**Background**

A rental firm lends spraying equipment to farms that treat small, wet or steep fields. It needs a battery crop-spraying quadcopter drone. Hirers change every few days: units get dropped onto tracks, grabbed by whatever sticks out, hosed down and driven home in a pickup. The maker works light metal and moulds plastics.

**Goals**

- Carry 16 kg (16 litres) of spray liquid.
- Weigh no more than 20.4 kg with battery and no liquid.
- Hover fully loaded for 10 minutes (0.17 h) on 4.6 kW, with the rotors at about 2,800 rpm to limit noise near houses.
- Give 180 N of lift per rotor for short pulls, with a structure that bears it.
- Spray at least 5 L/min.
- Let one person change liquid container and battery in the field without tools, either one with the other in place.

**Constraints**

- 2,000 units a year.
- Ready for the road it must fit a pickup bed 1,800 mm long, 1,050 mm between the wheel arches and 550 mm under the cover, blades included.
- The firm's chargers serve 51.8 V packs.
- It takes standard colour-coded 110-degree fan tips, which the firm stocks.
- Outdoor and wet use, with pesticide on every surface.
- Selling price to the firm: at most 6,000 dollars with one battery.
- The maker buys in all carbon-fibre work, and its moulders run no carbon-filled plastic.
- Assembly is by hand with ordinary tools.

## Design

**What has to be lifted**

The target is 20.4 kg plus 16 kg of liquid. My running total for the aircraft is nearer 23.7 kg, so I size for 39.7 kg, or 390 N: 97 N a rotor in hover and 180 N in a pull.

Propeller size decides the power. Four 864 mm propellers sweep 2.35 m². Air at 1.2 kg/m³ then moves down at √(390 / (2 × 1.2 × 2.35)) = 8.3 m/s, which takes at least 390 × 8.3 = 3.2 kW. To hover on 4.6 kW, propeller, motor and controller together must reach 71%. With 711 mm propellers the least power is 3.9 kW and they would need 86%, which is out of reach. So the propellers are 864 mm and the rotors stand on a 1,090 mm square.

Each motor drives its propeller directly. A quarter of 4.6 kW at 2,800 rpm (293 rad/s) is at most 3.9 N m, against 4.2 N m rated. At 180 N torque rises with thrust to 3.9 × 180 / 97 = 7.2 N m, against a 9 N m peak, so that is for seconds only. The thrust is small for the two 6001 bearings on each 12 mm shaft.

**Sixteen litres under a 550 mm cover**

The plain layout is a flat tank on the frame, on legs 30 mm shorter, since no tank hangs below. On a plan of 304 × 301 mm it needs about 182 mm of depth. With an upright filler and its cap it then stands about 520 mm high before any corner is rounded. A filler leaned back for pouring takes it to about 550 mm, with nothing to spare, and the middle of the liquid sits some 125 mm above the arms.

Instead the tank has a wide top and a column that drops through the frame to 66 mm above the ground. The cap's top is at about 536 mm. The middle of the liquid lies at 304 mm, level with the arms at 302 mm, and 36 mm ahead of the rotors' middle. That offset is 16 × 9.81 × 0.036 = 5.7 N m, or 2.6 N more or less on each rotor.

The battery stands upright behind the column. The filler leans back 37 degrees, yet stays far enough forward for the pack to lift past its cap. Each drops in past a bevelled spring bolt, and one pulled knob frees it. Tongues in off-centre grooves let the pack in one way round only.

**Arms that pass the wheel arches**

Open, the aircraft is about 1,200 mm wide without its blades, so fixed arms don't fit. Arms that unplug would mean breaking power, signal and a pesticide hose at four joints on every trip. Folding keeps them all connected.

The rear arms swing in by 22 degrees, then the front arms swing back by 109. With the blades turned along the arms the package is about 880 mm wide and 1,550 mm long.

Each arm turns on an 8 mm shouldered bolt through both frame plates, in flanged bushes. A spring plunger with a 6 mm taper pin locks it without play, and snaps home as the arm opens. The front lock is only 45 mm from its pivot. A 100 N shove at the motor, 509 mm out, puts 100 × 509 / 45 = 1.1 kN on the pin, about 40 MPa in shear.

**The rear pivot and the weakest section**

The rear rotor is 661 mm along the tube from its pivot ring, so full lift bends the arm there by 180 × 0.661 = 119 N m. The bought carbon tube, 40 mm outside and 37 inside, has a section modulus of 1,680 mm³: 71 MPa. The hose slot just inboard raises the nominal stress to at most about 93 MPa, modest for a roll-wrapped carbon tube, but without the notch effect of the slot and of the mast's 8 mm holes.

If the pivot bolt alone takes that moment, each plate bears 119 / 0.053 = 2.25 kN. On 8 × 3 mm that is 94 MPa, against a yield of about 500 MPa. The locked root helps, so this is an upper bound.

**A frame the price allows**

The frame is two 3 mm plates 50 mm apart. Carbon laminate of that thickness would weigh about 55% as much, but it is bought-in work. The price decides for 7075 aluminium, cut by laser and anodised, at a cost in mass. Extruded walls set the gap. The pivot holes are reamed through both plates together, and dowels bring the plates back to that place.

**Blades without carbon**

The blades are glass-filled nylon, so they need thickness. A blade of about 0.127 kg centred 0.19 m from the shaft pulls 0.127 × 0.19 × 482² = 5.6 kN at 4,600 rpm. The eye offers 2 × 6.4 × 13.3 = 170 mm² beside its bush, a mean of 33 MPa; the peak at the bush's edge is an estimated 75 MPa, still to be tested. Blades pivot on steel sleeves, so they straighten themselves and give way to a knock.

**Spray and current**

One big pump would need its flow balanced between four arms, and its failure ends the job. Four small diaphragm pumps give 2 L/min each at 5 bar. Eight size 015 tips pass 6.1 L/min at that pressure. Each hose runs inside its arm, through lined slots, to a twin nozzle under the motor. A self-closing coupling under the tank makes and breaks the suction line.

Hover draws about 90 A. The two battery leads lie together and part only at their ends, so that their fields cancel at the compass. They end at a distribution board between the plates, under a sealed hood. Inside each arm run two power leads and a signal lead, with a loop at the hinge.

**What 2,000 a year pays for**

- Moulded: blades, legs, canopy, pump housing and covers. The legs are open channels with 3 mm walls, tied by zigzag ribs against twist.
- Die-cast: motor bases, bells, controller boxes and cradle cheeks, with draft and thin walls.
- Extruded, sawn and machined: root blocks, tube clamps, deck walls, battery case ends and the blocks under the legs. The front root block serves left and right alike, and so does the rear one.
- Rotationally moulded: the tank, for an even 3 mm wall down the narrow column.
- Bought: tubes, frameless motors, speed controllers, pumps, nozzles, cells, plungers, sensors and radio.

**Assembly and repair**

The lower plate takes walls, cradle, legs and pumps, then the power board and the upper plate with its electronics. Each arm is built complete on the bench, slides in between the plates and is held by its bolt. Leads are plugged in, sealed and hooded, then canopy and propellers go on. A damaged arm comes off the same way. The power board lifts out through a window in the upper plate.

**Check against the brief**

- 16 kg (16 litres) of liquid: met by estimate, and to be tested. The tank holds about 16.7 litres to the filler's lip and 17.1 in all. With top and filler 10 mm lower it would hold 15.96 to the lip, just too little; the 10 mm add 0.08 m² × 10 mm = 0.8 litres, and a wall moulded 0.5 mm too thick over some 0.5 m² would take 0.25 of that.
- 20.4 kg: missed, at an estimated 23.7 kg. The aluminium plates are part of it. They weigh about 1.2 kg, so carbon ones would save about 0.55 of the 3.3 kg. The landing reserve takes 0.85 kg, the raised legs and tank 0.2 kg, and a guard adds more; will the firm pay for carbon and accept the rest?
- 4.6 kW at 2,800 rpm: to be tested. The extra mass makes this tight: at 39.7 kg, before a guard, propeller, motor and controller must reach 71%. With 90% from motor and controller the propeller alone needs almost 80%, more than such propellers usually give. At the brief's 36.4 kg the whole would need 62%, so unless a test shows the 71%, mass must come off before release.
- 10 minutes: not shown, even on 4.6 kW, and to be tested. A flat pack drops the aircraft, so the flight controller lands it with the usual fifth left. A pack of 829 Wh would then last only 8.7 minutes. The need is 767 / 0.8 = 960 Wh, and the pack holds 963: 963 × 0.8 / 4.6 kW is 10.0 minutes. That costs 0.75 kg of cells and 0.1 kg of deeper case. Nothing is left for ageing, cold or losses at 90 A: the worst usable energy has to be worked out, and cells added or power cut to suit.
- 180 N per rotor: met by calculation for motor torque and pivot bearing; the rear tube's notches have to be worked out; the rest of the load path, and the blades' strength and flutter with wet nylon, are to be tested.
- 5 L/min: 6.1 by the tips' rating; hose losses to be tested.
- Change without tools, either first: met; one knob frees each, and the pack passes the filler's cap with about 5 mm to spare.
- Pickup bed: met, at about 1,550 × 880 × 536 mm against 1,800 × 1,050 × 550.
- 51.8 V and standard tips: met, with 14 × 3.7 V and 110-015 tips.
- Drops and grabbing: not shown; the firm must name a drop height and a pull, and legs, arms and aerials be worked out for them.
- Wet and pesticide: to be tested. HDPE, anodising, stainless screws, fluororubber seals and sealed covers over the boards serve it.
- Price: not costed against the 6,000 dollars, which must be done before release. Aluminium plates, sawn extrusions and shared left and right blocks serve it.
- 2,000 a year: the processes suit it.
- Carbon work bought in, no carbon-filled plastic: met; the tubes come cut and drilled, and the nylon is glass-filled.
- Hand assembly with ordinary tools: to be tested, above all the coupling's nut inside the tank, which goes in through the filler.

The weak spot is under the tank. The drain cap hangs 44.6 mm above the ground, the cost of the deep column. With the legs straight on their skids and 10 mm of pad it would hang at 14.6 mm; a 28 mm block under each leg and 2 mm more pad lift it by 30 mm. A higher stone still meets the cap before the feet land, so the aircraft needs a mat, a road or a cleared patch. It could also crack the tank's neck and spill pesticide.

A guard on the frame must meet higher stones first, and that need is missed. It can't stand on the skids, because the legs give in a hard landing and would drive it into the cap. Its way down from the frame, past the leads and the arm pivots, has to be worked out, and so have its stiffness and its mass.

**No guard, too much mass**

The guard isn't in the model below yet, and holds up its release; so does the mass, until the firm answers.

design.py (build123d, millimetres) builds the pieces and their assembly, and ends with product, the parts list, where each made piece names the folder of its shop programs. Its other words: bodies: what moves as one, the first standing still; joins: how the copies of a body hold; joints: a tree, each at 0 in the pose drawn; stops: copies that meet at the end of a range; cables: drawn only; order: each copy with the way it comes from, and how far; show: about six seconds of the product at work; carries: the load of its use; yearly: how many are made in a year; spec: the ratings, loads, sizes and flows of such a product; drives: what moves each axis; tools: tool points with their payload; balances: it walks, flies, swims or balances; tolerances: datums, sizes and fits that matter, by piece. Part 1 of 5:

FILE: design.py
"""A16 crop-spraying quadcopter. The nose points to -x; x = y = 0 is the middle of the rotor square."""

import math
from functools import cache
from typing import NamedTuple

from build123d import *


DRAFT, LEAST_DRAFT, SHUT_DRAFT = 1.0, 0.6, 4.0
PRESS = 0.08  # the interference of a sleeve in nylon, or of a nylon bush
PITCH = {3: 0.5, 4: 0.7, 5: 0.8, 6: 1.0}
CLEAR = {3: 3.4, 4: 4.5, 5: 5.5, 6: 6.6}

# Arms, in the order front left, front right, rear left, rear right. An arm's origin is where rotor and tube axes cross; x points outward.
ROTOR_HALF = 545
FRONT_SWEEP, REAR_SWEEP = 56, 34
FRONT_REACH, REAR_REACH = 497, 754  # from the rotor axis to the mouth of the root block
TUBE_D, TUBE_BORE, TUBE_END = 40, 37, 5
FRONT_FOLD, REAR_FOLD = 109, 22
HOSE_OUT, HOSE_IN_FRONT, HOSE_IN_REAR, HOSE_SLOT = -80, -436, -690, (36, 11)

# Root blocks, rings and pivots
BLOCK_WIDE, BLOCK_HIGH, REAR_BLOCK_HIGH, BLOCK_BORE = 54, 47.8, 49.4, 40.3
FRONT_BLOCK, REAR_BLOCK, EAR_THICK, EAR_R = 50, 40, 7, 10
CROSS_X, CROSS_Z = -10, 12
FRONT_PIN, FRONT_LOCK, REAR_LOCK, REAR_STOP = (-10, 44), (-41, 77), (-17, -21), (-35, 21)
EAR_NOTCH, EAR_EDGE, EAR_RAMP, RAMP_ANGLE = [(-19, 54, 6.2), (-27, 66, 6.2)], [(-20, 71, 1.5), (-35, 93, 3)], 5, 30
# A bolt's shoulder passes through both decks. A knuckle with its bushes' flanges goes in with 0.2 to spare, which the nut then draws up
PIN_D, PIN_LONG, BUSH_D, BUSH_LONG, BUSH_FLANGE, PIVOT_SPACER, PIVOT_SPRING = 8, 60, 10, 6.5, (15, 1), 4.5, 1.5
LOCK_D, LOCK_TIP, LOCK_BUSH, LOCK_BUSH_LONG, LOCK_THREAD, STOP_SLOT = 6, 5, 9, 6, 10, 7.5
LOCK_NUT, LOCK_LEVER, LOCK_TURN = (14, 4), 35, 90  # the lever swings evenly about the outward side, where its tip stands clear of deck and pump cover
RING_X, RING_R, RING_GAP, RING_PIN, RING_SCREW_Z = -661, 23, 1, 34, 28.5
SADDLE_LONG, RING_CAP_LONG, DOWEL_D, DOWEL_LONG = 16, 11, 4, 8
COLLAR_X, COLLAR_LONG, COLLAR_R, COLLAR_EAR, COLLAR_SCREW = -491, 30, 23.5, 36, 30
MAST_HIGH, MAST_D, SPUR_HIGH, SPUR_D = 59, 30, 50, 22

# Motor mount
CLAMP_FROM, CLAMP_TO, CLAMP_R, CLAMP_TOP, CLAMP_FOOT, WING_THICK, WING_CORNER = -46, 50, 22.5, 23, -33, 3.5, 11
CLAMP_EARS, CLAMP_SLIT, PINCH_Z, PINCH_X = (-11, 7), (-6.5, -3.5), -27.5, (-38, -6)
CLAMP_LAND, LAMP_SCREW_X = (CLAMP_R, 7), 40
KEY_X, WIRE_X, WIRE_HOLE, LENS_SCREW_Z = -28, 24, 24, -28  # the hole lets an XT90 through
BOX_FROM, BOX_TO, BOX_HALF, BOX_TOP, BOX_WALL, BOX_ROUND, HUMP_TOP = -78, 42, 31, 43, 1.5, 0.8, 54
MOTOR_SCREWS = [(x, y) for x in (-22, 22) for y in (-26, 26)]
PHASE_X, PHASE_HOLE, ESC_SCREW = -28, 11, (-69, 24)
ROD_LONG, ROD_FLANGE, ROD_D, ROD_TIP_D, ROD_SCREW = 102, 4, 19.5, 17.5, 18
ROD_PORT, ROD_PORT_THREAD, VALVE_GASKET = (-10.6, 0, -50), (8, 1), (1.5, 1.2)  # the gasket free and squeezed
NOZZLE_FORK, NOZZLE_SPLAY = -64, 45

# Motor: 36 slots, 42 poles
BASE_R, BASE_RIM_Z, POST_R, POST_TOP = 49, 50, 18, 76
BEARING_D, BEARING_WIDE, SHAFT_D, BEARING_Z = 28, 8, 12, (48, 66)
BEARING_SEAT = BEARING_D - 0.02  # a light press fit, as M7; the outer rings are also shut in at both ends
STATOR_R, STATOR_Z, STATOR_LONG, AIR_GAP, SLOTS, POLES = 46, 56, 18, 0.4, 36, 42
YOKE_R, YOKE_BORE_R, YOKE_Z = 50.5, 48.7, 52
BELL_R, BELL_Z, BELL_TOP, SPIGOT_Z = 51, 80.5, 84, 77
BOLT_RELIEF = (8, 0.8)  # under the tip of each blade's bolt
SHAFT_HEAD, SHAFT_HEAD_HIGH = 18, 2

# Propeller, 34 x 11 inch
HUB_LONG, HUB_WIDE, HUB_THICK, HUB_BLOCK, HUB_WINDOW, TOP_PLATE, HUB_SCREW = 94, 34, 10, 32, 10, 5, 10
# A blade pulls 4.1 kN at full thrust and 5.6 kN at 4600 rpm; under thrust it bends up 16 at its tip, and the pull then takes most of the bending.
BLADE_PIVOT, ROOT_R, ROOT_THICK, BLADE_WASHER, WAVE_GAP, BLADE_BUSH, EYE_BUSH = 33, 16.4, 13.3, 0.5, 0.7, 12, (20, 13)
ROOT_WALL, FLUTE_END = 4.4, 68  # two flutes under the neck leave a skin and three ribs
# radius, leading edge y and z, trailing edge y and z, thickness, edge land
BLADE_ROWS = [(38, 14, 0, -14, 0, 12.6, 9), (52, 14.5, 0, -14.5, 0, 12, 8.5), (70, 18, 1.5, -23, -2.5, 9.8, 4.4), (95, 22, 5, -45, -8, 6.9, 1.5), (125, 24, 8, -68, -13, 6.3, 0.9),
              (150, 23, 9, -72, -13, 6.2, 0.9), (185, 21, 10, -69, -9, 5.8, 0.9), (270, 16, 8, -57, -5, 5, 0.9), (355, 10, 2, -43, -6, 3.7, 0.9), (431, 4, -5, -33, -9, 2.1, 0.9)]
BLADE_PROFILE = ((0, 0), (0.04, 0.62), (0.12, 0.94), (0.24, 1), (0.45, 0.68), (0.7, 0.24), (0.85, 0.09), (1, 0))  # share of the chord, and of the thickness over the land

# Deck: two plates
DECK, DECK_Z, DECK_GAP = 3, 244, 50
EDGE_BREAK = 0.3  # on both faces of decks and skids, where hands and leads meet them
FLOOR_Z, ROOF_Z, TOP_Z = DECK_Z + DECK, DECK_Z + DECK + DECK_GAP, DECK_Z + 2 * DECK + DECK_GAP
ARM_Z = FLOOR_Z + BUSH_FLANGE[1] + BLOCK_HIGH / 2
DECK_END, BAY_HALF, BAY_FRONT = 34, 121, [(-12, 121), (-74, 69)]
WALL_X, WALL_Y, WALL_LONG, WALL_THICK, WALL_PORT, PORT_R = -176, 160, 82, 3, 30, 5
SIDE_COVER, SIDE_SCREW = (81, 56, 1.5), (37.5, 21)
WEB_AT, WEB_TURN = (-52, 101), 40
DECK_DOWEL, DOWEL_X, DOWEL_PORT, DOWEL_PROUD = (3, 8), 21, 3.5, 2.8  # in both ends of the two webs; they bring the decks back to where they were reamed together
NOSE_POSTS, POST_D = [(-372, 52)], 8
CHEEK_SCREWS, CHEEK_SCREW_Y = (-3.8, 27), 126
COUPLING_X, COUPLING_HOLE, FLOAT_HOLE, FLOAT_LIP = -92, 16.5, 22, 1.5
TANK_PADS, PAD_HIGH = (-178, 117), 7
LEAD_SLOT, PUMP_LEAD_AT, FEED_AT, CAMERA_LEAD_X = (-87, 55), (-178, 75), (-402, 38), -388
LEAD_SLOT_SIZE, PUMP_LEAD_HOLE, GROMMET_WALL = (36, 17), 16, 1.2
GUIDE_HALF, GUIDE_THICK, GUIDE_FOOT_Y, GUIDE_SCREW_Y = 34, 2, 16, 23

# Cradle for tank and battery
TANK_FLOOR, LEAN = 304, 0.02  # the tank's flats lean away from its parting
CHEEK_Y, CHEEK_WALL, CHEEK_END, TANK_SEAT, BATTERY_SEAT = 133, 2.2, 172, TANK_FLOOR + LEAN * BAY_HALF, 305
CHEEK_OUTLINE = [(-8, FLOOR_Z, 2), (36, FLOOR_Z, 1), (36, 217, 2), (150, 219, 20), (CHEEK_END, 223, 3), (CHEEK_END, 315, 3), (104, 328, 20), (77, 332, 5), (76, TANK_SEAT, 1), (36, TANK_SEAT, 2), (36, ROOF_Z, 1), (-8, ROOF_Z, 2)]
SKIRT_END = 40
SKIRT_OUTLINE = [(-27, 243, 0.5), (0, 232), (11, 217), (SKIRT_END, 217.2), (SKIRT_END, 243)]
LEAD_Z, DIVIDER_X, DIVIDER_Z, DIVIDER_D = 233, 79, (256, 298), 6
DECK_TIE, CHEEK_TIE_X, BEAM_TIE_Y = (-54, 95, 42), 150, -92
LATCHES = {"tank": (45, 266, 0.5), "battery": (120, 315, 3)}  # in the right cheek: x, z and how far it is set back
LATCH_D, LATCH_THREAD, LATCH_REACH, LATCH_STROKE, LATCH_PLAY = 8, 12, 20.2, 7, 0.5
LATCH_NUT, LATCH_NECK, LATCH_HEAD, LATCH_FLAT = (18, 6), 7, 5, 3  # a body is turned until its bevel lies uppermost, and locked by its nut
BEAM_BACK, BEAM_Z, BEAM_SCREW_Z, BUMP_BACK, BUMP_HALF, BUMP_FLARE = 190, (220, 313), (250, 300), 202, 48, 80
TAIL_SCREW, TAIL_LEAD_Y, TAIL_LEAD_HOLE = (30, 301), 41, 6.5

# Landing gear
LEG_WALL, SKID_Y, SKID_Z, SKID_WIDE, SKID_THICK, SOLE_THICK = 3, 217, -18, 30, 2, 4
FOOT_BLOCK, FOOT_FLOOR = (37, 28, 3), 12  # a block's length, height and wall; and the rubber under a skid
RAISE = FOOT_FLOOR - SKID_Z  # pieces are drawn with the ground at z = -30; places, joints, leads and flows are raised by this, so that it lies at 0
FOOT_X, FOOT_LONG, FOOT_WIDE, FOOT_SCREW_X, FOOT_SCREW_Y = (-305, 287), 49, 34, (-291, 273), 7
FRONT_LEG_FACE = [(83, 252), (143, 150, 60), (203, 6), (231, 6), (199, 140, 60), (131, 252)]  # y, z
FRONT_LEG_CHANNEL = [corner[:2] for corner in FRONT_LEG_FACE[:3]] + FRONT_LEG_FACE[3:]
FRONT_LEG_SKIN = [(-280, 252), (-376, 157, 24), (-323, 6)]  # x, z
FRONT_LEG_RIM = [(-218, 252), (-339, 141, 14), (-303, 6)]
FRONT_LEG_SCREWS, LEG_ROOF_SCREW, LEG_FLANGE = [(-283, 64), (-241, 59)], (-241, 119), 4.4  # the last screw holds the outboard edge down
# A zigzag of ribs keeps each open leg from twisting. The lists give the heights at which it meets the outer and the inner wall in turn
LEG_RIB, LEG_ROUND, FRONT_LEG_KNOTS, REAR_LEG_KNOTS = 2.4, 1, (236, 195, 194, 155, 154, 106, 93, 56, 44), (275, 202, 213, 154, 162, 115, 121, 85, 89, 65, 51, 43)
REAR_LEG_FACE = [(135, 311, 5), (135, 240, 8), (311, 71, 14), (284, 6), (302, 6), (343, 69, 18), (182, 311, 8)]  # x, z
REAR_LEG_CHANNEL = REAR_LEG_FACE[:2] + [(307.2, 74.6), (309, 66.2)] + REAR_LEG_FACE[3:]  # flat behind the hollow of the knee
REAR_LEG_RIM = [(84, 330), (177, 76, 60), (201, 18), (201, 0)]  # y, z
REAR_LEG_KNEE, REAR_LEG_LIP = [(311, -203, 71), (338, -172, 69)], [(135, -131, 240), (286, -212, 16)]
REAR_LEG_SCREWS = [(147, 298), (147, 254), (163, 275)]
LIMITER_D, LIMITER_LONG, LIMITER_FLANGE = 8, 5, (11, 1)  # steel sleeves carry these screws' preload

# Canopy: x, crown, ridge y and z, wing's inner edge y and z, shoulder y and z, hem y
CANOPY_WALL, CANOPY_ROUND, CANOPY_GROOVE = 2.5, 1.2, (9, 7)
CANOPY_ROWS = [(-180, 435, 77, 420, 99, 402, 152, 374, 151.5), (-230, 425, 76, 409, 97, 392, 149, 367, 148), (-280, 413, 75, 398, 94, 382, 145, 358, 143), (-330, 399, 73, 386, 90, 371, 139, 347, 135),
               (-380, 382, 70, 371, 84, 357, 131, 333, 124), (-430, 362, 64, 352, 76, 339, 120, 318, 110), (-480, 340, 57, 331, 68, 318, 106, 300, 94)]
NOSE_PLAN, NOSE_Z, NOSE_LEAN = [(-469, 0, 200), (-461, 56, 10), (-437, 67, 6), (-397, 121, 30), (-330, 158)], 340, 0.18
CANOPY_HEM = [(-500, 238.5), (-340, 247, 8), (-324, 299, 14), (-262, 303), (-250, 305), (-150, 310.5)]
CANOPY_BACK = [(-229, 104, 14), (-187, 147), (-186, 200)]
CANOPY_SCREW, BRACKET_Y, TONGUE_X = (-206, 314), 142, -446

# Tank, 16 litres. A facet is a point and the way it faces, on the +y side.
TANK_WALL, TANK_ROUND, TANK_FRONT, TANK_BACK, SEAT_FLOOR, SUMP_Z, COLUMN_CORNER = 3, 6, -226, 75, 301, 36, 58
TANK_NOSE = [((TANK_FRONT, 0, 0), (-1, LEAN, 0)), ((-184, 149, 0), (-22, 21, 0)), ((0, 152, 0), (0, 1, 0)), ((-94, 152, 0), (2, 3, 0)), ((-56, 0, 0), (1, LEAN, 0)),
             ((0, 152, 399), (0, 3, 8)), ((-184, 150, 386), (-12, 42, 90)), ((0, 0, 424), (0, LEAN, 1)), ((0, 152, 338), (0, 7, -4)), ((TANK_FRONT, 0, 332), (-3, 3 * LEAN, -2)),
             ((-184, 149, 334), (-22, 21, -20)), ((0, 0, TANK_FLOOR), (0, LEAN, -1))]
TANK_WAIST = [((-130, 0, 0), (-1, LEAN, 0)), ((0, 147, 0), (0, 1, 0)), ((42, 147, 0), (1, 1, 0)), ((TANK_BACK + 1, 0, 0), (1, LEAN, 0)), ((0, 147, 402), (0, 1, 3)), ((0, 0, 422), (0, LEAN, 1)),
              ((20, 147, 398), (5, 3, 8)), ((TANK_BACK, 0, 387), (5, 8 * LEAN, 7)), TANK_NOSE[-1]]
TANK_RIDGE = [((TANK_FRONT + 1, 0, 0), (-1, LEAN, 0)), ((0, 90, 415), (0, 6, 5)), ((0, 0, 437), (0, 1, 10)), ((9, 0, 435), (5, 1, 7)), ((0, 0, 370), (0, LEAN, -1)), ((0, 96, 0), (0, 1, 0)), ((56, 0, 0), (1, LEAN, 0))]
TANK_BROW = [((TANK_FRONT + 2, 0, 0), (-1, LEAN, 0)), ((0, 74, 427), (0, 3, 1)), ((0, 0, 448), (0, 1, 4)), ((TANK_FRONT, 0, 436), (-4, 1.5, 9)), ((-146, 0, 448), (3, 2, 9)), ((0, 0, 390), (0, LEAN, -1)), ((-80, 0, 0), (1, LEAN, 0))]
TANK_COLUMN = [((-71, 0, 0), (-1, LEAN, 0)), ((-12, 117, 0), (-5, 6, 0)), ((0, 117, 0), (0, 1, 0)), ((COLUMN_CORNER, 117, 0), (1, 1, 0)), ((TANK_BACK - 1, 0, 0), (1, LEAN, 0)), ((0, 0, 345), (0, LEAN, 1)),
               ((0, 117, 45), (0, 1, -5)), ((-71, 0, 41), (-1, 5 * LEAN, -5)), ((TANK_BACK, 0, 41), (1, 5 * LEAN, -5)), ((0, 0, SUMP_Z), (0, LEAN, -1))]
TANK_HAUNCH = [((-71, 0, 301), (-1, LEAN, -1)), ((-12, 117, 302.5), (-5, 6, -8)), ((0, 117, 302.8), (0, 1, -1)), ((COLUMN_CORNER, 117, 303), (5, 5, -7)), ((TANK_BACK - 2, 0, 0), (1, LEAN, 0)), ((-90, 0, 0), (-1, LEAN, 0)),
               ((0, 132, 0), (0, 1, 0)), ((50, 133, 0), (1, 1, 0)), ((0, 0, 335), (0, LEAN, 1)), ((0, 0, 280), (0, LEAN, -1))]
TANK_RIB = [((0, 120, 0), (0, 1, 0)), ((-2, 120, 0), (-1, 1, 0)), ((32, 120, 0), (1, 1, 0)), ((0, 120, 74), (0, 1, -1)), ((0, 0, 330), (0, LEAN, 1)), ((0, 0, 64), (0, LEAN, -1)), ((-12, 0, 0), (-1, LEAN, 0)), ((44, 0, 0), (1, LEAN, 0))]
TANK_BOSS = [((COUPLING_X - 23, 0, 0), (-1, LEAN, 0)), ((0, 23, 0), (0, 1, 0)), ((0, 0, SEAT_FLOOR), (0, LEAN, -1)), ((-50, 0, 0), (1, LEAN, 0)), ((0, 0, 330), (0, LEAN, 1))]  # the coupling's seat
TANK_POCKET, TANK_CREASE_Z = (14, 17, 111.5), 258  # for the latch: wide, high and the y of its floor; and the crease across each rib
HANDLE = [(-219, 433), (-139, 488, 30), (-33, 489, 12), (-13, 452), (-23, 420), (-81, 420), (-55, 471, 9), (-134, 470, 16), (-148, 447, 14), (-126, 422), (-190, 412)]
HANDLE_WIDE = 30
FILLER_AT, FILLER_TILT, FILLER_BOSS, FILLER_NECK, FILLER_MOUTH, FILLER_HIGH = (18, 0, 449), 37, 122, 106, 90, 24
DRAIN_NECK, DRAIN_Z, STRAINER_SPIGOT = 36, 20, 29
DRAIN_ROOT = 4  # the sump's floor flexes round this radius when the cap lands on a clod
# Trapezoidal threads with 1.5 of flank in mesh, moulded on the necks and turned in the caps
CAP_PITCH, CAP_TURNS, THREAD_DEEP, THREAD_PLAY, THREAD_FLANK, THREAD_CHAMFER = 4, 1.6, 2, 0.5, 15, 1.5
THREAD_Z, THREAD_CREST, THREAD_ROOT, THREAD_RELIEF, RELIEF_DEEP = -13.3, 0.9, 1.2, (-7, -1), 0.1  # where the neck's ridge begins, under the cap's top; the flats of ridge and groove
CAP_WALL, CAP_SKIRT, CAP_DEEP, DRAIN_CAP_DEEP, STRAINER_FLANGE, STRAINER_HIGH = 2.8, 2.1, 17, 15, 1, 40
FILLER_GASKET, DRAIN_GASKET, PLUG_GASKET = (3, 2.1), (2, 1.6), (3, 2.25)  # free and squeezed

# Battery, 14 cells in series
BATTERY_X, CASE_LONG, CASE_WIDE, CASE_WALL, CASE_Z, CASE_TOP, LID_TOP, LID_WALL = 126, 79, 230, 1.5, 80, 345, 376, 2.5
CASE_SHEET, CASE_SEAM, CASE_LAP = 1, 3.5, 10  # two extruded ends carry the load
CASE_PORTS = [(x, y) for x in (-34, 34) for y in (-109.5, 109.5)]
GROOVE_X, GROOVE_WIDE, GROOVE_DEEP, GROOVE_PLAY = -23, 11, 3.5, 0.7  # off centre, so that the pack goes in one way round only
GRIP_HALF, GRIP_DEEP, GRIP_Z, LID_LIP, SCALLOP, LID_FLOOR = 14, 4.5, 352, 0.6, 7, 4
# The lid's sponge gasket, free and squeezed, pushes back with 0.2 N/mm at most and bows the lid by 0.15
LID_GASKET, LID_SLEEVE, SEALING_WASHER, PACK_VENT = (2, 1.3), (4.2, 6), (4, 9, 1), 4
PLUG_X, PLUG_Z, PLUG_HALF, HANDLE_HALF, HANDLE_SCREW, GAUGE_AT = 184, 314, 44, 64, 55, [(x, y) for x in (-28, 24) for y in (22, 34, 46)]
KEY_AT, KEY_D = (24, -34), 16  # the pack's power key
PLUG_SCREW, CASE_FLUTE, PAD_POST = (49, 336), (20, 3, 0.7), (17, 80)
TANK_LIFT, BATTERY_LIFT = 330, 275
GUARD_HIGH, GUARD_LEG, GUARD_THICK, GUARD_R, GUARD_LEAD, GUARD_Z = 27, 14, 3.5, 8, 2, (70, 318)

# Pumps and sensors
PUMP_X, PUMP_Z, PUMP_APART, PUMP_EAR, OUTLET_Z, INLET_X, INLET_Z = -176, 155, 55, 32, 137, 14, 190
HOUSING_OUTLINE = [(-64, 107, 24), (64, 107, 24), (73, 222, 26), (-73, 222, 26)]
HOUSING_HALF, HOUSING_WALL, HOUSING_ROUND, COVER_DEEP, NECK = 105, 2, 1.5, 46, (-214, -157)
COVER_SCREWS = [(-54, 120), (54, 120), (59, 208), (-59, 208)]
HANGER_SCREWS = [(x, y) for x in (-201, -170) for y in (-92, 92)]
RADAR_ARM, RADAR_ARM_SECTION, RADAR_SCREWS, RADAR_ARM_SCREWS = (-369, -252), (50, 25, 1.5), (-354, -320), (-297, -262)
CAMERA_X, CAMERA_SCREW_Y, CAMERA_DROP = -406, 15, 10

# Boards and avionics
BOARD, STANDOFF = 1.6, 10
POWER_AT, POWER_SIZE, POWER_HOLES = (-176, 0), (104, 112), (47, 51)
ARM_PLUGS, BATTERY_LUGS = [(-14, -35, 180), (-14, 35, 180), (15, -18, -90), (15, 18, 90)], [(36, -41), (36, -24)]  # each plug with the way its leads leave
# The small plugs: place, the way the lead leaves the hood, its height over the board and its diameter
HUB_PORTS = {"arm 1": (-44, -17.5, 180, 18, 3), "arm 2": (-44, 17.5, 180, 18, 3), "arm 3": (-16, -50, -90, 18, 3), "arm 4": (-16, 50, 90, 18, 3),
             "pump 1": (-2, -47, -90, 18, 3), "pump 2": (-2, -39, -90, 24, 3), "pump 3": (-2, 39, 90, 24, 3), "pump 4": (-2, 47, 90, 18, 3),
             "radar": (-44, 6, 180, 18, 3), "radio": (-44, -6, 180, 18, 3), "link": (-29, 3, 180, 24, 4.5), "flight feed": (-29, 20.5, 180, 24, 3), "service feed": (-29, -15.5, 180, 24, 4),
             "standby": (-2, -9, 180, 24, 3), "camera": (-2, 12, 180, 24, 3),
             "flow": (44, 7, 0, 18, 3), "level": (44, 17, 0, 18, 3), "pack": (44, 28, 0, 18, 3), "tail": (44, 38, 0, 18, 3)}
HOOD_HALF, HOOD_WALL, HOOD_TOP, HOOD_GASKET, SEAL_THICK, SEAL_TOP = (56.5, 60.5), 2, 289, (3, 2), 4, 285  # the gasket free and squeezed
HOOD_VENT_Y, SEAL_BITE, SEAL_GROOVE, SEAL_ROUND, SEAL_LIP, PILLAR_HIGH, PILLAR_STUD = 30, 0.4, 4.9, 0.8, 3, 30, 8
SEAL_SPANS = {180: (-45, 45), 0: (-49, 45), 90: (-23, 27), -90: (-23, 27)}  # the notch in each wall of the hood
MAIN_LEAD, ARM_LEAD, PHASE_LEAD, SIGNAL_LEAD, THIN_LEAD, HOSE_D, SUCTION_D, DIP_D = 8, 4.4, 3.6, 3, 2.5, 8, 10, 12
# No two of the flight board's plugs have the same number of ways, so no lead fits another's socket
PORTS = {"receiver": (25, 5), "link": (6, 15), "compass": (-12, 4), "radio": (-24, 3)}  # along its rear edge: y and the number of ways
SUPPLY_PORTS, WIRE_PITCH, STATIC_PORT = {"supply": (0, 6), "standby": (-25, 2)}, 1.25, 7  # the same along its front edge
FLIGHT_AT, FLIGHT_SIZE, FLIGHT_HOLES, FLIGHT_COVER_HIGH = (-346, 0), (60, 80), (26, 36), 18
DAMPER_HIGH, FLIGHT_PLATE, FLIGHT_SPACER = 10, 1.5, 2.5
MODULE_AT, MODULE_SCREW, MODULE_EAR, REGULATOR_X, COMPASS_X = (-290, 68), 26, 2, -402, -270


# ---------------------------------------------------------------- sketches and features that many pieces share

class Bore(NamedTuple):
    """A drilled hole: its mouth, direction, drill and depth; what is tapped, reamed or countersunk."""
    at: tuple
    along: tuple
    d: float
    depth: float
    tap: float = 0
    tap_depth: float = 0
    pitch: float = 0
    ream: float = 0
    countersink: float = 0


UP, DOWN, AHEAD, ASTERN, LEFT, RIGHT = (0, 0, 1), (0, 0, -1), (-1, 0, 0), (1, 0, 0), (0, -1, 0), (0, 1, 0)
SIDES = (-1, 1)
LOW = (Align.CENTER, Align.CENTER, Align.MIN)


def tan(degrees):
    return math.tan(math.radians(degrees))


def tapped(at, along, size, depth, through=False):
    """A metric tapped hole; a blind one is drilled three pitches deeper."""
    return Bore(at, along, round(size - PITCH[size], 1), depth + (2 if through else 3 * PITCH[size]), size, depth + through * 0.5, PITCH[size])


def peg(at, along, d, length, draft=0.0):
    """A cylinder from at, which narrows by its draft."""
    plane = Plane(Vector(at), z_dir=Vector(along))
    return Solid.make_cone(d / 2, d / 2 - length * tan(draft), length, plane) if draft else Solid.make_cylinder(d / 2, length, plane)


def block(x0, x1, y0, y1, z0, z1):
    return Solid.make_box(abs(x1 - x0), abs(y1 - y0), abs(z1 - z0), Plane((min(x0, x1), min(y0, y1), min(z0, z1))))


def drill(bores):
    """Cuts these holes out of the piece that is being built."""
    for b in bores:
        at, along, d = Vector(b.at), Vector(b.along).normalized(), b.ream or b.d
        side = [(0, 0), (b.countersink / 2, 0), (d / 2, (b.countersink - d) / 2)] if b.countersink else [(0, 0), (b.tap / 2, 0), (b.tap / 2, b.tap_depth), (d / 2, b.tap_depth)] if b.tap else [(0, 0), (d / 2, 0)]
        add(Plane(at, z_dir=along) * spun(side + [(d / 2, b.depth), (0, b.depth + 0.3 * b.d)]), mode=Mode.SUBTRACT)


def outline(points, inset=0.0, plane=Plane.XY):
    """The face within corners (x, y) or (x, y, radius), moved inward by inset."""
    flat = [Vector(p[0], p[1]) for p in points]
    sense = math.copysign(1, sum(a.cross(b).Z for a, b in zip(flat, flat[1:] + flat[:1])))
    corners = []
    for k, p in enumerate(flat):
        into, out = (p - flat[k - 1]).normalized(), (flat[(k + 1) % len(flat)] - p).normalized()
        inward = Vector(-(into + out).Y, (into + out).X) * (sense / (1 + into.dot(out)))
        corner, turn = p + inward * inset, math.atan2(into.cross(out).Z, into.dot(out))
        if len(points[k]) < 3:
            corners.append([corner])
            continue
        r = max(points[k][2] - inset * math.copysign(1, turn * sense), 0.3)
        reach = r * math.tan(abs(turn) / 2)
        corners.append([corner - into * reach, corner + (out - into).normalized() * r * (1 / math.cos(turn / 2) - 1), corner + out * reach])
    edges = []
    for here, ahead in zip(corners, corners[1:] + corners[:1]):
        edges += [Edge.make_three_point_arc(*here)] if len(here) > 1 else []
        edges += [Edge.make_line(here[-1], ahead[0])] if (here[-1] - ahead[0]).length > 1e-6 else []
    return plane * Face(Wire(edges))


def tapered(points, plane, height, draft=DRAFT, inset=0.0):
    """An extrusion of that outline from the plane, which narrows by its draft."""
    ends = [outline(points, inset + abs(h) * tan(draft), plane.offset(h)) for h in (0, height)]
    return Solid.make_loft([f.outer_wire() for f in ends], ruled=True) if draft else Solid.extrude(ends[0], plane.z_dir * height)


def oblong(x0, x1, y0, y1, r=0):
    return [(x, y, r) if r else (x, y) for x, y in ((x0, y0), (x1, y0), (x1, y1), (x0, y1))]


def both_sides(half):
    """A whole outline from its +y half."""
    return half + [(p[0], -p[1], *p[2:]) for p in reversed(half) if p[1]]


def spun(side):
    """The solid that the outline (r, z) sweeps round the z axis."""
    return Solid.revolve(outline(side, plane=Plane.XZ), 360, Axis.Z)


def circles(places, d):
    """Cuts round holes out of the sketch that is being drawn."""
    add([Face(Wire.make_circle(d / 2, Plane((*at, 0)))) for at in places], mode=Mode.SUBTRACT)


def four_corners(half):
    return [(x * half[0], y * half[1]) for x in SIDES for y in SIDES]


def cut_from_sheet(blank, thick):
    with BuildPart() as piece:
        extrude(blank, thick, dir=UP)
    return piece.part


def sleeve(bore, d, z0, z1):
    return spun(oblong(bore / 2, d / 2, z0, z1))


def faceted(facets, inset, radius=TANK_ROUND):
    """A body bounded by facets and their mirror images, with all edges rounded."""
    core = block(-600, 600, -600, 600, -100, 900)
    for (x, y, z), (a, b, c) in facets:
        for side in SIDES:
            way = Vector(a, b * side, c).normalized()
            core = core.split(Plane(Vector(x, y * side, z) - way * radius, z_dir=way), Keep.BOTTOM)
    return core.offset_3d([], radius - inset, kind=Kind.ARC)


def faired(rows, count):
    """Rows at even steps of their first value, on curves that pass through the given ones without overshooting."""
    rates = [[(v - u) / (b[0] - a[0]) for u, v in zip(a, b)] for a, b in zip(rows, rows[1:])]
    slopes = [rates[0], *([2 * p * q / (p + q) if p * q > 0 else 0 for p, q in zip(a, b)] for a, b in zip(rates, rates[1:])), rates[-1]]
    out = []
    for i in range(count):
        x = rows[0][0] + (rows[-1][0] - rows[0][0]) * i / (count - 1)
        k = min(sum(r[0] <= x for r in rows), len(rows) - 1) - 1
        h = rows[k + 1][0] - rows[k][0]
        t = (x - rows[k][0]) / h
        out.append([(1 + 2 * t) * (1 - t) ** 2 * a + t * (1 - t) ** 2 * h * p + t * t * (3 - 2 * t) * b + t * t * (t - 1) * h * q for a, b, p, q in zip(rows[k], rows[k + 1], slopes[k], slopes[k + 1])])
    return out


def through(a, b, c, outward):
    """The plane through three points that faces the outward side."""
    way = (Vector(b) - Vector(a)).cross(Vector(c) - Vector(a)).normalized()
    return Plane(a, z_dir=way if way.dot(Vector(outward)) > 0 else -way)


def sharp_edges(piece, hollow=True):
    """Where two faces meet at an angle: the inside corners, or else the outside ones."""
    sides = {}
    for face in piece.faces():
        for edge in face.edges():
            sides.setdefault(edge, []).append((face, edge))
    turn = lambda a, b: a[0].normal_at(a[1] @ 0.5).cross(b[0].normal_at(a[1] @ 0.5)).dot(a[1] % 0.5)
    return ShapeList(edge for edge, pair in sides.items() if len(pair) == 2 and turn(*pair) * (-1 if hollow else 1) > 0.1)


def other_hand(piece):
    with BuildPart() as part:
        add(piece)
        mirror(about=Plane.XZ, mode=Mode.REPLACE)
    return part.part


# ---------------------------------------------------------------- where the arms lie

HEADINGS = (180 + FRONT_SWEEP, 180 - FRONT_SWEEP, -REAR_SWEEP, REAR_SWEEP)
ARMS = [Location((x * ROTOR_HALF, y * ROTOR_HALF, ARM_Z), (0, 0, turn)) for (x, y), turn in zip(((-1, -1), (-1, 1), (1, -1), (1, 1)), HEADINGS)]
HAND = (1, -1, 1, -1)  # the side of its tube on which an arm has its pivot
SPIN = (-1, 1, 1, -1)  # 1 is anticlockwise from above
FRONT, REAR, ALL = (0, 1), (2, 3), (0, 1, 2, 3)
REACH = (FRONT_REACH, FRONT_REACH, REAR_REACH, REAR_REACH)


def on_arm(arm, x, y=0, z=0):
    return (ARMS[arm] * Pos(x, y, z)).position


def by_root(arm, x, y):
    """In plan, a place that is given from the mouth of a root block, with y toward its pivot."""
    return tuple(on_arm(arm, x - REACH[arm], y * HAND[arm]))[:2]


def swung(point, about, degrees):
    turned = (Vector(*point) - Vector(*about)).rotate(Axis.Z, degrees) + Vector(*about)
    return turned.X, turned.Y


PIVOTS = [by_root(arm, *FRONT_PIN) for arm in FRONT] + [by_root(arm, RING_X + REAR_REACH, RING_PIN) for arm in REAR]
LOCKS = [by_root(arm, *(FRONT_LOCK if arm in FRONT else REAR_LOCK)) for arm in ALL]
STOP_SCREWS = {arm: by_root(arm, *REAR_STOP) for arm in REAR}
STOP_POST = by_root(1, -FRONT_BLOCK - POST_D / 2, -22)


# ---------------------------------------------------------------- canopy

@cache
def canopy_body(inset):
    sections = []
    for k, (x, crown, ridge_y, ridge_z, wing_y, wing_z, shoulder_y, shoulder_z, hem_y) in enumerate(CANOPY_ROWS):
        half = [(ridge_y, ridge_z, 7), (wing_y - CANOPY_GROOVE[0], wing_z - CANOPY_GROOVE[1], 1.5), (wing_y, wing_z, 4), (shoulder_y, shoulder_z, 7), (hem_y, 220 + k)]
        sections.append(outline([(0, crown, 160), *half, *[(-p[0], *p[1:]) for p in reversed(half)]], inset, Plane.YZ.offset(x)).outer_wire())
    nose = outline(both_sides(NOSE_PLAN + [(-100, 170)]), inset, Plane((NOSE_LEAN * (NOSE_Z - 200), 0, 200)))
    with BuildPart() as body:
        add(Solid.make_loft(sections))
        add(Solid.extrude(nose, Vector(-NOSE_LEAN, 0, 1) * 260), mode=Mode.INTERSECT)
        for side in SIDES:  # a scoop in each cheek of the nose
            mouth = [(side * y, z, 12) for y, z in ((66, -48), (114, -48), (121, 36), (66, 49))]
            add(tapered(mouth, Plane((-436, 0, 282), x_dir=RIGHT, z_dir=(1, 0, NOSE_LEAN)), 43 + inset, 13, -inset), mode=Mode.SUBTRACT)
    return body.part


@cache
def canopy_opening():
    """What lies under the hem and behind the rear edge."""
    with BuildPart() as opening:
        add(tapered(CANOPY_HEM + [(-150, 150), (-500, 150)], Plane.XZ.offset(-250), 500, 0))
        add(tapered(both_sides(CANOPY_BACK + [(-100, 260)]), Plane.XY.offset(160), 340, 0))
    return opening.part


def canopy_bores():
    return [Bore((CANOPY_SCREW[0], side * (BRACKET_Y + 9), CANOPY_SCREW[1]), (0, -side, 0), CLEAR[4], 5) for side in SIDES]


@cache
def canopy_moulding():
    with BuildPart() as canopy:
        add(canopy_body(0))
        add(canopy_body(CANOPY_WALL), mode=Mode.SUBTRACT)
        add(canopy_opening(), mode=Mode.SUBTRACT)
        for z in (ROOF_Z - 1.35, TOP_Z + 1.35):  # two ledges take the tongue of the upper deck
            ledge = tapered(oblong(-16, 16, z - 1.15, z + 1.15), Plane.YZ.offset(TONGUE_X - 18), 26, LEAST_DRAFT)
            add(ledge & canopy_body(CANOPY_WALL / 2))
        fillet(sharp_edges(canopy.part), CANOPY_ROUND)
    return canopy.part


@cache
def make_canopy():
    with BuildPart() as canopy:
        add(canopy_moulding())
        drill(canopy_bores())
    return canopy.part


# ---------------------------------------------------------------- tank

FILLER = Location(FILLER_AT, (0, FILLER_TILT, 0))
DRAIN_SEAT, PLUG_SEAT = DRAIN_Z - DRAIN_GASKET[1] - STRAINER_FLANGE, SEAT_FLOOR - PLUG_GASKET[1]
THREAD_TURN = 18  # the ridge begins clear of the tank's parting
GROOVE_Z = THREAD_Z + (THREAD_ROOT - THREAD_CREST) / 2 + THREAD_PLAY * tan(THREAD_FLANK) - 0.02 - CAP_PITCH * THREAD_TURN / 360  # the gasket lifts the cap until the flanks bear
CAP_SEAT, DRAIN_CAP_SEAT = FILLER * Pos(0, 0, FILLER_HIGH + FILLER_GASKET[1]), Location((0, 0, DRAIN_SEAT), (180, 0, 0))


def thread_helix(r, flat, deep, z, turns):
    """In a cap's frame: a ridge with its flat at radius r, which begins at z on the +x side."""
    section = [(r - down, z + side * (flat / 2 + down * tan(THREAD_FLANK))) for down, side in ((0, -1), (0, 1), (deep, 1), (deep, -1))]
    return Solid.sweep(outline(section, plane=Plane.XZ), Wire([Edge.make_helix(CAP_PITCH, CAP_PITCH * turns, r, (0, 0, z))]), is_frenet=True)


def neck_thread(neck):
    return Rot(0, 0, THREAD_TURN) * thread_helix(neck / 2 + THREAD_DEEP, THREAD_CREST, THREAD_DEEP + 0.45, THREAD_Z, CAP_TURNS)


def latch_pocket(side, inset):
    """The latch's bolt stands over its lower wall."""
    (x, z, _), (wide, high, floor) = LATCHES["tank"], TANK_POCKET
    low = z - LATCH_D / 2 - LATCH_PLAY
    pocket = tapered(oblong(x - wide / 2, x + wide / 2, low, low + high, 3), Plane.XZ.offset(-side * (floor - inset)), -side * 14, -2, -inset)
    return pocket.fillet(1 + inset, pocket.edges().group_by(Axis.Y)[0 if side > 0 else -1])


@cache
def tank_body(inset):
    """The tank's outside, or with its wall as inset the room for the liquid."""
    boss, neck, drain = FILLER_BOSS / 2 - inset, FILLER_NECK / 2 - inset, DRAIN_NECK / 2 - inset
    with BuildPart() as handle:
        extrude(outline(HANDLE, inset, Plane.XZ), HANDLE_WIDE / 2 - inset, both=True)
        fillet([e for e in handle.edges() if abs(e.center().Y) > 1], 7 - inset)
    with BuildPart() as body:
        for facets in (TANK_WAIST, TANK_NOSE, TANK_RIDGE, TANK_BROW, TANK_COLUMN, TANK_HAUNCH, TANK_RIB, TANK_BOSS):
            add(faceted(facets, inset))
        add(FILLER * spun([(0, -85 + inset), (boss, -85 + inset), (boss, -inset, 4 - inset), (neck, -inset, 1 + inset), (neck, FILLER_HIGH - inset, 3.5 - inset * 2 / 3), (0, FILLER_HIGH - inset)]))
        fillet(body.edges(Select.NEW), 3 + inset)
        add(handle.part)
        fillet(body.edges(Select.NEW), 1.5 + inset)
        add(peg((0, 0, DRAIN_Z - inset), UP, 2 * drain, SUMP_Z))
        fillet(body.edges(Select.NEW), DRAIN_ROOT + inset)
        for side in SIDES:
            add([latch_pocket(side, inset), peg((-12, side * 124.5, TANK_CREASE_Z), ASTERN, 12 + 2 * inset, 47.5)], mode=Mode.SUBTRACT)
    return body.part


@cache
def tank_outside():
    with BuildPart() as outside:
        add(tank_body(0))
        add(CAP_SEAT * neck_thread(FILLER_NECK))
        add(DRAIN_CAP_SEAT * neck_thread(DRAIN_NECK))
    return outside.part


def tank_bores():
    return [Bore((COUPLING_X, 0, SEAT_FLOOR - 1), UP, COUPLING_HOLE, TANK_WALL + 4)]


@cache
def make_tank():
    with BuildPart() as tank:
        add(tank_outside())
        add(tank_body(TANK_WALL), mode=Mode.SUBTRACT)
        add(FILLER * peg((0, 0, FILLER_HIGH - 5), UP, FILLER_MOUTH, 10), mode=Mode.SUBTRACT)
        drill(tank_bores())
    return tank.part


def cap_moulding(neck, deep, grips, grip_high):
    """A cap that opens downward, with the inside of its top at z = 0 and ribs for the fingers."""
    bore, r = neck / 2 + THREAD_PLAY - 0.05, neck / 2 + THREAD_PLAY + THREAD_DEEP + CAP_SKIRT
    with BuildPart() as cap:
        add(spun([(0, 0), (bore - deep * tan(LEAST_DRAFT), 0), (bore, -deep), (r, -deep), (r - deep * tan(LEAST_DRAFT), CAP_WALL, 2), (0, CAP_WALL)]))
        with PolarLocations(r - 1, grips):
            add(tapered(oblong(0, 1 + grip_high, -1.3, 1.3), Plane.XY.offset(-deep), deep, DRAFT))
    return cap.part


def threaded_cap(moulding, neck, deep):
    """Bored, with a relief under the top in which the thread's groove ends. Mouth and relief are chamfered to the thread's root, so that it runs out blunt."""
    bore, root, (low, high) = neck / 2 + THREAD_PLAY, neck / 2 + THREAD_PLAY + THREAD_DEEP, THREAD_RELIEF
    relief = root + RELIEF_DEEP
    with BuildPart() as cap:
        add(moulding)
        add(spun([(0, high), (relief, high), (relief, low), (bore, low - THREAD_CHAMFER), (bore, THREAD_CHAMFER - deep), (relief, -deep), (0, -deep)]), mode=Mode.SUBTRACT)
        for turn in range(-3, 4):
            half = thread_helix(root, THREAD_ROOT, THREAD_DEEP + 0.3, GROOVE_Z + turn * CAP_PITCH / 2, 0.5)
            if GROOVE_Z + (turn + 2) * CAP_PITCH / 2 > -deep:
                add(Rot(0, 0, 180 * turn) * half, mode=Mode.SUBTRACT)
    return cap.part


VENT_HOLE, VENT_PORT, VENT_CIRCLE = 4, 2, 4.6


@cache
def filler_cap_moulding():
    with BuildPart() as cap:
        add(cap_moulding(FILLER_NECK, CAP_DEEP, 12, 0.7))
        Cylinder(VENT_HOLE / 2, 10, mode=Mode.SUBTRACT)
        with PolarLocations(VENT_CIRCLE, 4, 45):  # air comes in by these, past the valve's umbrella
            Cylinder(VENT_PORT / 2, 10, mode=Mode.SUBTRACT)
    return cap.part


@cache
def drain_cap_moulding():
    return cap_moulding(DRAIN_NECK, DRAIN_CAP_DEEP, 18, 2.3)


@cache
def make_filler_cap():
    return threaded_cap(filler_cap_moulding(), FILLER_NECK, CAP_DEEP)


@cache
def make_drain_cap():
    return threaded_cap(drain_cap_moulding(), DRAIN_NECK, DRAIN_CAP_DEEP)


# ---------------------------------------------------------------- legs (the left ones), feet and skids

SOLE_Z = SKID_Z + SKID_THICK + FOOT_BLOCK[1]


def foot_holes(end):
    return [peg((FOOT_SCREW_X[end], -SKID_Y + side * FOOT_SCREW_Y, SOLE_Z - 1), UP, CLEAR[4], SOLE_THICK + 3) for side in SIDES]


def sole_top(end):
    """It falls away to the side on which it leaves the mould."""
    fall = tan(LEAST_DRAFT)
    return Plane((FOOT_SCREW_X[end], -SKID_Y, SOLE_Z + SOLE_THICK), z_dir=(0, -fall, 1) if end else (fall, 0, 1))


def sole(end):
    """The flat end of a leg."""
    x = FOOT_X[end]
    plan = oblong(x - FOOT_LONG / 2, x + FOOT_LONG / 2, -SKID_Y - FOOT_WIDE / 2, -SKID_Y + FOOT_WIDE / 2, 4)
    return tapered(plan, Plane.XY.offset(SOLE_Z + 6), -6, 2).split(sole_top(end), Keep.BOTTOM)

@cache
def front_leg_body(inset):
    with BuildPart() as body:
        add(tapered([(-p[0], *p[1:]) for p in (FRONT_LEG_CHANNEL if inset > LEG_WALL else FRONT_LEG_FACE)], Plane.YZ.offset(-200), -190, LEAST_DRAFT, inset - 1.4))
        add(tapered(FRONT_LEG_SKIN + [(-210, 6), (-210, 252)], Plane.XZ, 300, 0, inset), mode=Mode.INTERSECT)
        for facet in (((-371, -178, 160), (-300, -127, 232), (-346, -201, 145)), ((-371, -178, 148), (-327, -225, 16), (-346, -202, 140))):
            split(bisect_by=through(*facet, LEFT).offset(-inset), keep=Keep.BOTTOM)
    return body.part


@cache
def front_leg_opening():
    return tapered(FRONT_LEG_RIM + [(-303, -100), (0, -100), (0, 400), (-218, 400)], Plane.XZ.offset(-100), 500, 0)


def flange_holes():
    return [peg((x, -y, DECK_Z - LEG_FLANGE - 1), UP, CLEAR[4] + 0.3, LEG_FLANGE + 2) for x, y in FRONT_LEG_SCREWS + [STOP_POST, LEG_ROOF_SCREW]]


def at_height(corners, z):
    """Where a line through corners (u, z) lies at this height."""
    a, b = min(zip(corners, corners[1:]), key=lambda ends: abs(z - ends[0][1]) + abs(z - ends[1][1]) - abs(ends[0][1] - ends[1][1]))
    return a[0] + (b[0] - a[0]) * (z - a[1]) / (b[1] - a[1])


def leg_rib(start, end, way):
    """It stands on the line from start to end, and thins toward the channel's mouth. It is drawn fuller by the radius of the pockets' corners."""
    along = (Vector(end) - Vector(start)).project_to_plane(Plane((0, 0, 0), z_dir=way))
    section = Plane((Vector(start) + Vector(end)) / 2, x_dir=way, z_dir=along).offset(-(along.length + LEG_RIB) / 2)
    return tapered(both_sides([(high, LEG_RIB / 2 + LEG_ROUND - high * tan(LEAST_DRAFT)) for high in (-30, 140)]), section, along.length + LEG_RIB, 0)


def leg_pockets(room, *ribs):
    """What the ribs leave of a leg's channel, with every corner rounded."""
    return [core.offset_3d([], LEG_ROUND, kind=Kind.ARC) for core in room.cut(*ribs).solids()]


@cache
def make_front_leg():
    flange = tapered([(-294, -54, 5), (-232, -50, 5), (-232, -136, 3), (-294, -134, 3)], Plane.XY.offset(DECK_Z - 6), 6, 2)
    roof, floor = Plane((-260, 0, DECK_Z - LEG_FLANGE), z_dir=(-tan(LEAST_DRAFT), 0, 1)), sole_top(0)
    mouth = through((-212, 0, 252), (-212, 1, 252), (-297, 0, 6), AHEAD)
    room = front_leg_body(LEG_WALL + LEG_ROUND).split(roof.offset(-LEG_ROUND), Keep.BOTTOM).split(floor.offset(LEG_ROUND)).split(mouth)
    knots = [(at_height(FRONT_LEG_SKIN, z), -at_height((FRONT_LEG_FACE[3:], FRONT_LEG_FACE[:3])[k % 2], z), z) for k, z in enumerate(FRONT_LEG_KNOTS)]
    with BuildPart() as leg:
        add(front_leg_body(0))
        add(flange.split(Plane((-260, 0, DECK_Z - LEG_FLANGE), z_dir=(tan(LEAST_DRAFT), 0, 1)), Keep.TOP))
        fillet(sharp_edges(leg.part).filter_by_position(Axis.Z, DECK_Z - 5, DECK_Z - 3), 0.6 * LEG_ROUND)
        add(leg_pockets(room, *[leg_rib(start, end, ASTERN) for start, end in zip(knots, knots[1:])]), mode=Mode.SUBTRACT)
        add(front_leg_opening(), mode=Mode.SUBTRACT)
        add(sole(0))
        add(block(-400, -200, -300, 0, SOLE_Z, DECK_Z), mode=Mode.INTERSECT)
        add(foot_holes(0) + flange_holes(), mode=Mode.SUBTRACT)
    return leg.part


REAR_LEG_SEAT, REAR_LEG_SKIN = CHEEK_Y + LIMITER_LONG, [(141, 310), (215, 72), (212, 16)]
LIP_LAND, CORNER_STEPS = [(-127, 240), (-199, 71), (-205, 16)], (242, 296)  # y and z along the top of the front wall; the heights at which the cut round the tail beam steps back


@cache
def rear_leg_body(inset):
    with BuildPart() as body:
        add(tapered(REAR_LEG_CHANNEL if inset > LEG_WALL else REAR_LEG_FACE, Plane.XZ.offset(70), 180, LEAST_DRAFT, inset - 1.3))
        for facet in (((150, -141, 310), (338, -215, 72), (298, -230, 16)), ((185, -160, 248), (300, -207, 92), (140, -146, 236))):
            split(bisect_by=through(*facet, LEFT).offset(-inset), keep=Keep.BOTTOM)
    return body.part


@cache
def rear_leg_opening():
    """What lies inboard of the rim, and the corner of the cradle. Every wall and rib ends in a land."""
    back = BEAM_BACK + 0.5
    corner = [(0, 150), (back + 6, 150), (back + 6, CORNER_STEPS[0]), (back, CORNER_STEPS[0]), (back, CORNER_STEPS[1]), (back + 16, CORNER_STEPS[1]), (back + 16, 400), (0, 400)]
    with BuildPart() as opening:
        add(tapered([(-p[0], *p[1:]) for p in REAR_LEG_RIM] + [(-201, -100), (50, -100), (50, 400), (-84, 400)], Plane.YZ, 500, 0))
        inboard = tapered([(0, 260), (LIP_LAND[0][0], 260), *LIP_LAND, (LIP_LAND[-1][0], -20), (0, -20)], Plane.YZ.offset(100), 300, 0)
        for end in REAR_LEG_LIP:  # the front wall is a low lip, from which the ribs rise
            inboard = inboard.split(through(end, *REAR_LEG_KNEE, RIGHT).offset(-1.7), Keep.TOP)
        add(inboard)
        add(tapered(corner, Plane.XZ.offset(CHEEK_Y), -83, -3))
    return opening.part


def rear_leg_counterbores(grow=0.0):
    return [peg((x, grow - REAR_LEG_SEAT, z), LEFT, LIMITER_FLANGE[0] + 0.4 + 2 * grow, 30, -DRAFT) for x, z in REAR_LEG_SCREWS]


@cache
def make_rear_leg():
    on_skin = lambda x, z: (x, -at_height(REAR_LEG_SKIN, z), z)
    knots = [on_skin(at_height((REAR_LEG_FACE[4:], REAR_LEG_FACE[1:4])[k % 2], z), z) for k, z in enumerate(REAR_LEG_KNOTS)]
    top, low, middle = (on_skin(*at) for at in REAR_LEG_SCREWS)
    spokes = [(top, middle), (low, middle), (middle, knots[0]), (low, (Vector(knots[0]) + Vector(knots[1])) / 2)]
    ribs = [leg_rib(start, end, RIGHT) for start, end in spokes + list(zip(knots, knots[1:]))]
    bosses = [peg((x, -170, z), RIGHT, 17.6 + 2 * LEG_ROUND, 100, DRAFT) for x, z in REAR_LEG_SCREWS]
    floor = Plane((0, -SKID_Y, SOLE_Z + SOLE_THICK - 0.6), z_dir=(0, tan(LEAST_DRAFT), 1))
    room = rear_leg_body(LEG_WALL + LEG_ROUND).split(floor.offset(LEG_ROUND)).split(through((0, -78, 330), (1, -78, 330), (0, -190, 0), RIGHT), Keep.BOTTOM)
    with BuildPart() as leg:
        add(rear_leg_body(0))
        add(sole(1))
        add(leg_pockets(room, *ribs, *bosses), mode=Mode.SUBTRACT)
        add(rear_leg_opening() - sole(1), mode=Mode.SUBTRACT)
        split(bisect_by=Plane.XY.offset(SOLE_Z))
        add(foot_holes(1) + rear_leg_counterbores(), mode=Mode.SUBTRACT)
        add([peg((x, -REAR_LEG_SEAT, z), RIGHT, LIMITER_D - PRESS, LIMITER_LONG + 1) for x, z in REAR_LEG_SCREWS], mode=Mode.SUBTRACT)
    return leg.part


@cache
def make_right_front_leg():
    return other_hand(make_front_leg())


@cache
def make_right_rear_leg():
    return other_hand(make_rear_leg())


@cache
def make_foot_pad():
    """x points to the skid's middle; the skid lies in its channel, and a socket reaches the nuts through its window."""
    screw_x, top = FOOT_SCREW_X[0] - FOOT_X[0], FOOT_FLOOR + SKID_THICK
    with BuildPart() as pad:
        add(tapered(oblong(-FOOT_LONG / 2, FOOT_LONG / 2, -FOOT_WIDE / 2 - 0.5, FOOT_WIDE / 2 + 0.5, 4), Plane.XY.offset(top), -top, 2))
        chamfer(pad.edges().group_by(Axis.Z)[0], 2.5)
        add(block(-18, FOOT_LONG, -SKID_WIDE / 2, SKID_WIDE / 2, FOOT_FLOOR, top + 1), mode=Mode.SUBTRACT)
        for x, deep in ((screw_x, FOOT_FLOOR), (-2, FOOT_FLOOR - 3)):
            add(tapered(oblong(x - 5.8, x + 5.8, -12.8, 12.8, 3), Plane.XY.offset(FOOT_FLOOR), -deep, DRAFT), mode=Mode.SUBTRACT)
    return pad.part


SKID_ENDS = (FOOT_X[0] - 17.5, FOOT_X[1] + 17.5)


def skid_blank():
    with BuildSketch() as blank:
        add(outline(oblong(*SKID_ENDS, -SKID_WIDE / 2, SKID_WIDE / 2, 1)))
        circles([(x, side * FOOT_SCREW_Y) for x in FOOT_SCREW_X for side in SIDES], CLEAR[4])
    return blank.sketch


@cache
def make_skid():
    with BuildPart() as skid:
        extrude(skid_blank(), SKID_THICK, dir=UP)
    return skid.part


@cache
def make_foot_block():
    """Stands between a leg's sole and its skid; x points to the skid's middle. Its outer end is open, so that it drains."""
    (long, high, wall), start, half, screw_x = FOOT_BLOCK, SKID_ENDS[0] - FOOT_X[0], SKID_WIDE / 2, FOOT_SCREW_X[0] - FOOT_X[0]
    with BuildSketch() as section:
        add(outline(oblong(start, start + long, -half, half, 1)))
        add(outline(oblong(start - 5, screw_x - 5.5, wall - half, half - wall, 2)), mode=Mode.SUBTRACT)
        circles([(screw_x, side * FOOT_SCREW_Y) for side in SIDES], CLEAR[4])
    with BuildPart() as foot:
        extrude(section.sketch, high, dir=UP)
    return foot.part


# ---------------------------------------------------------------- propeller

def blade_stations(count=28):
    """For each section its leading edge, trailing edge, thickness and edge land; the pivot is the origin."""
    return [(Vector(r - BLADE_PIVOT, lead_y, lead_z), Vector(r - BLADE_PIVOT, trail_y, trail_z), thick, land) for r, lead_y, lead_z, trail_y, trail_z, thick, land in faired(BLADE_ROWS, count)]


def camber_point(lead, trail, share):
    return lead + (trail - lead) * share + Vector(0, 0, 0.14 * abs(lead.Z - trail.Z) * 4 * share * (1 - share))


@cache
def blade_body():
    sections = []
    for lead, trail, thick, land in blade_stations():
        top, under = ([camber_point(lead, trail, s) + Vector(0, 0, side * (land + (thick - land) * full) / 2) for s, full in BLADE_PROFILE] for side in (1, -1))
        skins = [Edge.make_spline(points, parameters=[s for s, _ in BLADE_PROFILE]) for points in (top, under)]
        sections.append(Wire([skins[0], Edge.make_line(top[-1], under[-1]), skins[1], Edge.make_line(under[0], top[0])]))
    return Solid.make_loft(sections)


@cache
def blade_flutes():
    start, rib = EYE_BUSH[0] / 2 + ROOT_WALL, ROOT_WALL / 2
    plans = [[(start - 0.4, side * rib, 1), (FLUTE_END, side * rib, 3), (FLUTE_END, side * 15.5, 3), (38, side * 14, 20), (19, side * 10, 20), (start - 4, side * 9.8, 1)] for side in SIDES]
    return [tapered(plan, Plane.XY.offset(5), -15, -DRAFT) & Pos(0, 0, -ROOT_WALL) * blade_body() for plan in plans]


@cache
def make_blade():
    """For a rotor that turns anticlockwise."""
    with BuildPart() as blade:
        add(blade_body())
        add(spun([(0, -ROOT_THICK / 2), (ROOT_R - 0.15, -ROOT_THICK / 2), (ROOT_R, 0), (ROOT_R - 0.15, ROOT_THICK / 2), (0, ROOT_THICK / 2)]))
        Cylinder(EYE_BUSH[0] / 2 - 0.02, ROOT_THICK, mode=Mode.SUBTRACT)
        add(blade_flutes(), mode=Mode.SUBTRACT)
    return blade.part


@cache
def make_clockwise_blade():
    return other_hand(make_blade())


# ---------------------------------------------------------------- deck

def pairs(points):
    """Each place on the left and on the right."""
    return [(x, side * y) for x, y in points for side in SIDES]


WALL_SEATS = [Location((WALL_X, -WALL_Y, FLOOR_Z)), Location((WALL_X, WALL_Y, FLOOR_Z), (0, 0, 180)),
              Location((WEB_AT[0], -WEB_AT[1], FLOOR_Z), (0, 0, -WEB_TURN)) * Pos(0, -PORT_R), Location((WEB_AT[0], WEB_AT[1], FLOOR_Z), (0, 0, 180 + WEB_TURN)) * Pos(0, -PORT_R)]
WALL_SCREWS = [tuple((seat * Pos(side * WALL_PORT, PORT_R, 0)).position)[:2] for seat in WALL_SEATS for side in SIDES]
WALLS = [seat * Location((0, 0, DECK_GAP), (0, 180, 0)) if k % 2 else seat for k, seat in enumerate(WALL_SEATS)]  # the right ones upside down: each dowel's port lies aft, clear of the front arm's ears
DECK_DOWELS = [tuple((wall * Pos(DOWEL_X, DOWEL_PORT, 0)).position)[:2] for wall in WALLS[2:]]
POSTS = pairs([STOP_POST] + NOSE_POSTS)
TONGUE_SCREWS = pairs([(x, CHEEK_SCREW_Y) for x in CHEEK_SCREWS])
MODULE_SCREWS = pairs([(MODULE_AT[0] + side * MODULE_SCREW, MODULE_AT[1]) for side in SIDES]) + pairs([(REGULATOR_X, MODULE_SCREW)])
SERVICE_SCREWS = [(REGULATOR_X + side * MODULE_SCREW, 0) for side in SIDES]
LEAD_SLOTS = [Location((LEAD_SLOT[0], side * LEAD_SLOT[1]), 90) for side in SIDES]
POWER_POSTS = pairs([(POWER_AT[0] + side * POWER_HOLES[0], POWER_HOLES[1]) for side in SIDES])
FLIGHT_POSTS = pairs([(FLIGHT_AT[0] + side * FLIGHT_HOLES[0], FLIGHT_HOLES[1]) for side in SIDES])
GUIDE_SCREWS = pairs([(-97, GUIDE_SCREW_Y), (-83, GUIDE_SCREW_Y)])
LEAD_HOLES = [(CAMERA_LEAD_X, 0)]
CLINCH_NUTS = pairs(FRONT_LEG_SCREWS) + [(x, 0) for x in RADAR_ARM_SCREWS]
STANDOFF_D, CLINCH_D, GROMMET_D = 4.2, 5.4, 8


def deck_outline(nose):
    ear_x, ear_y = PIVOTS[3]
    side = [(-296, 128, 12), (-240, WALL_Y, 12), (-128, WALL_Y, 8), (-100, 152, 20), (-16, 143, 12), (ear_x - 10, ear_y + 11, 10), (ear_x + 11, ear_y + 11, 10), (ear_x + 11, 138, 3), (DECK_END, 133, 2), (DECK_END, BAY_HALF, 2)]
    return both_sides(nose + side + [(*corner, 8) for corner in BAY_FRONT])


# The power board and its hood lift out through the upper plate, and a driver reaches the screws of pump housing and guides.
UPPER_WINDOWS = [oblong(-242, -111.5, -68.5, 68.5, 8), oblong(-310, -280, -44, 44, 8), oblong(-366, -326, -29, 29, 8), oblong(-240, -134, 81, 102, 8), oblong(-160, -128, 112, 140, 8), [(-362, 46, 6), (-324, 46, 6), (-324, 97, 6), (-362, 69, 6)]]
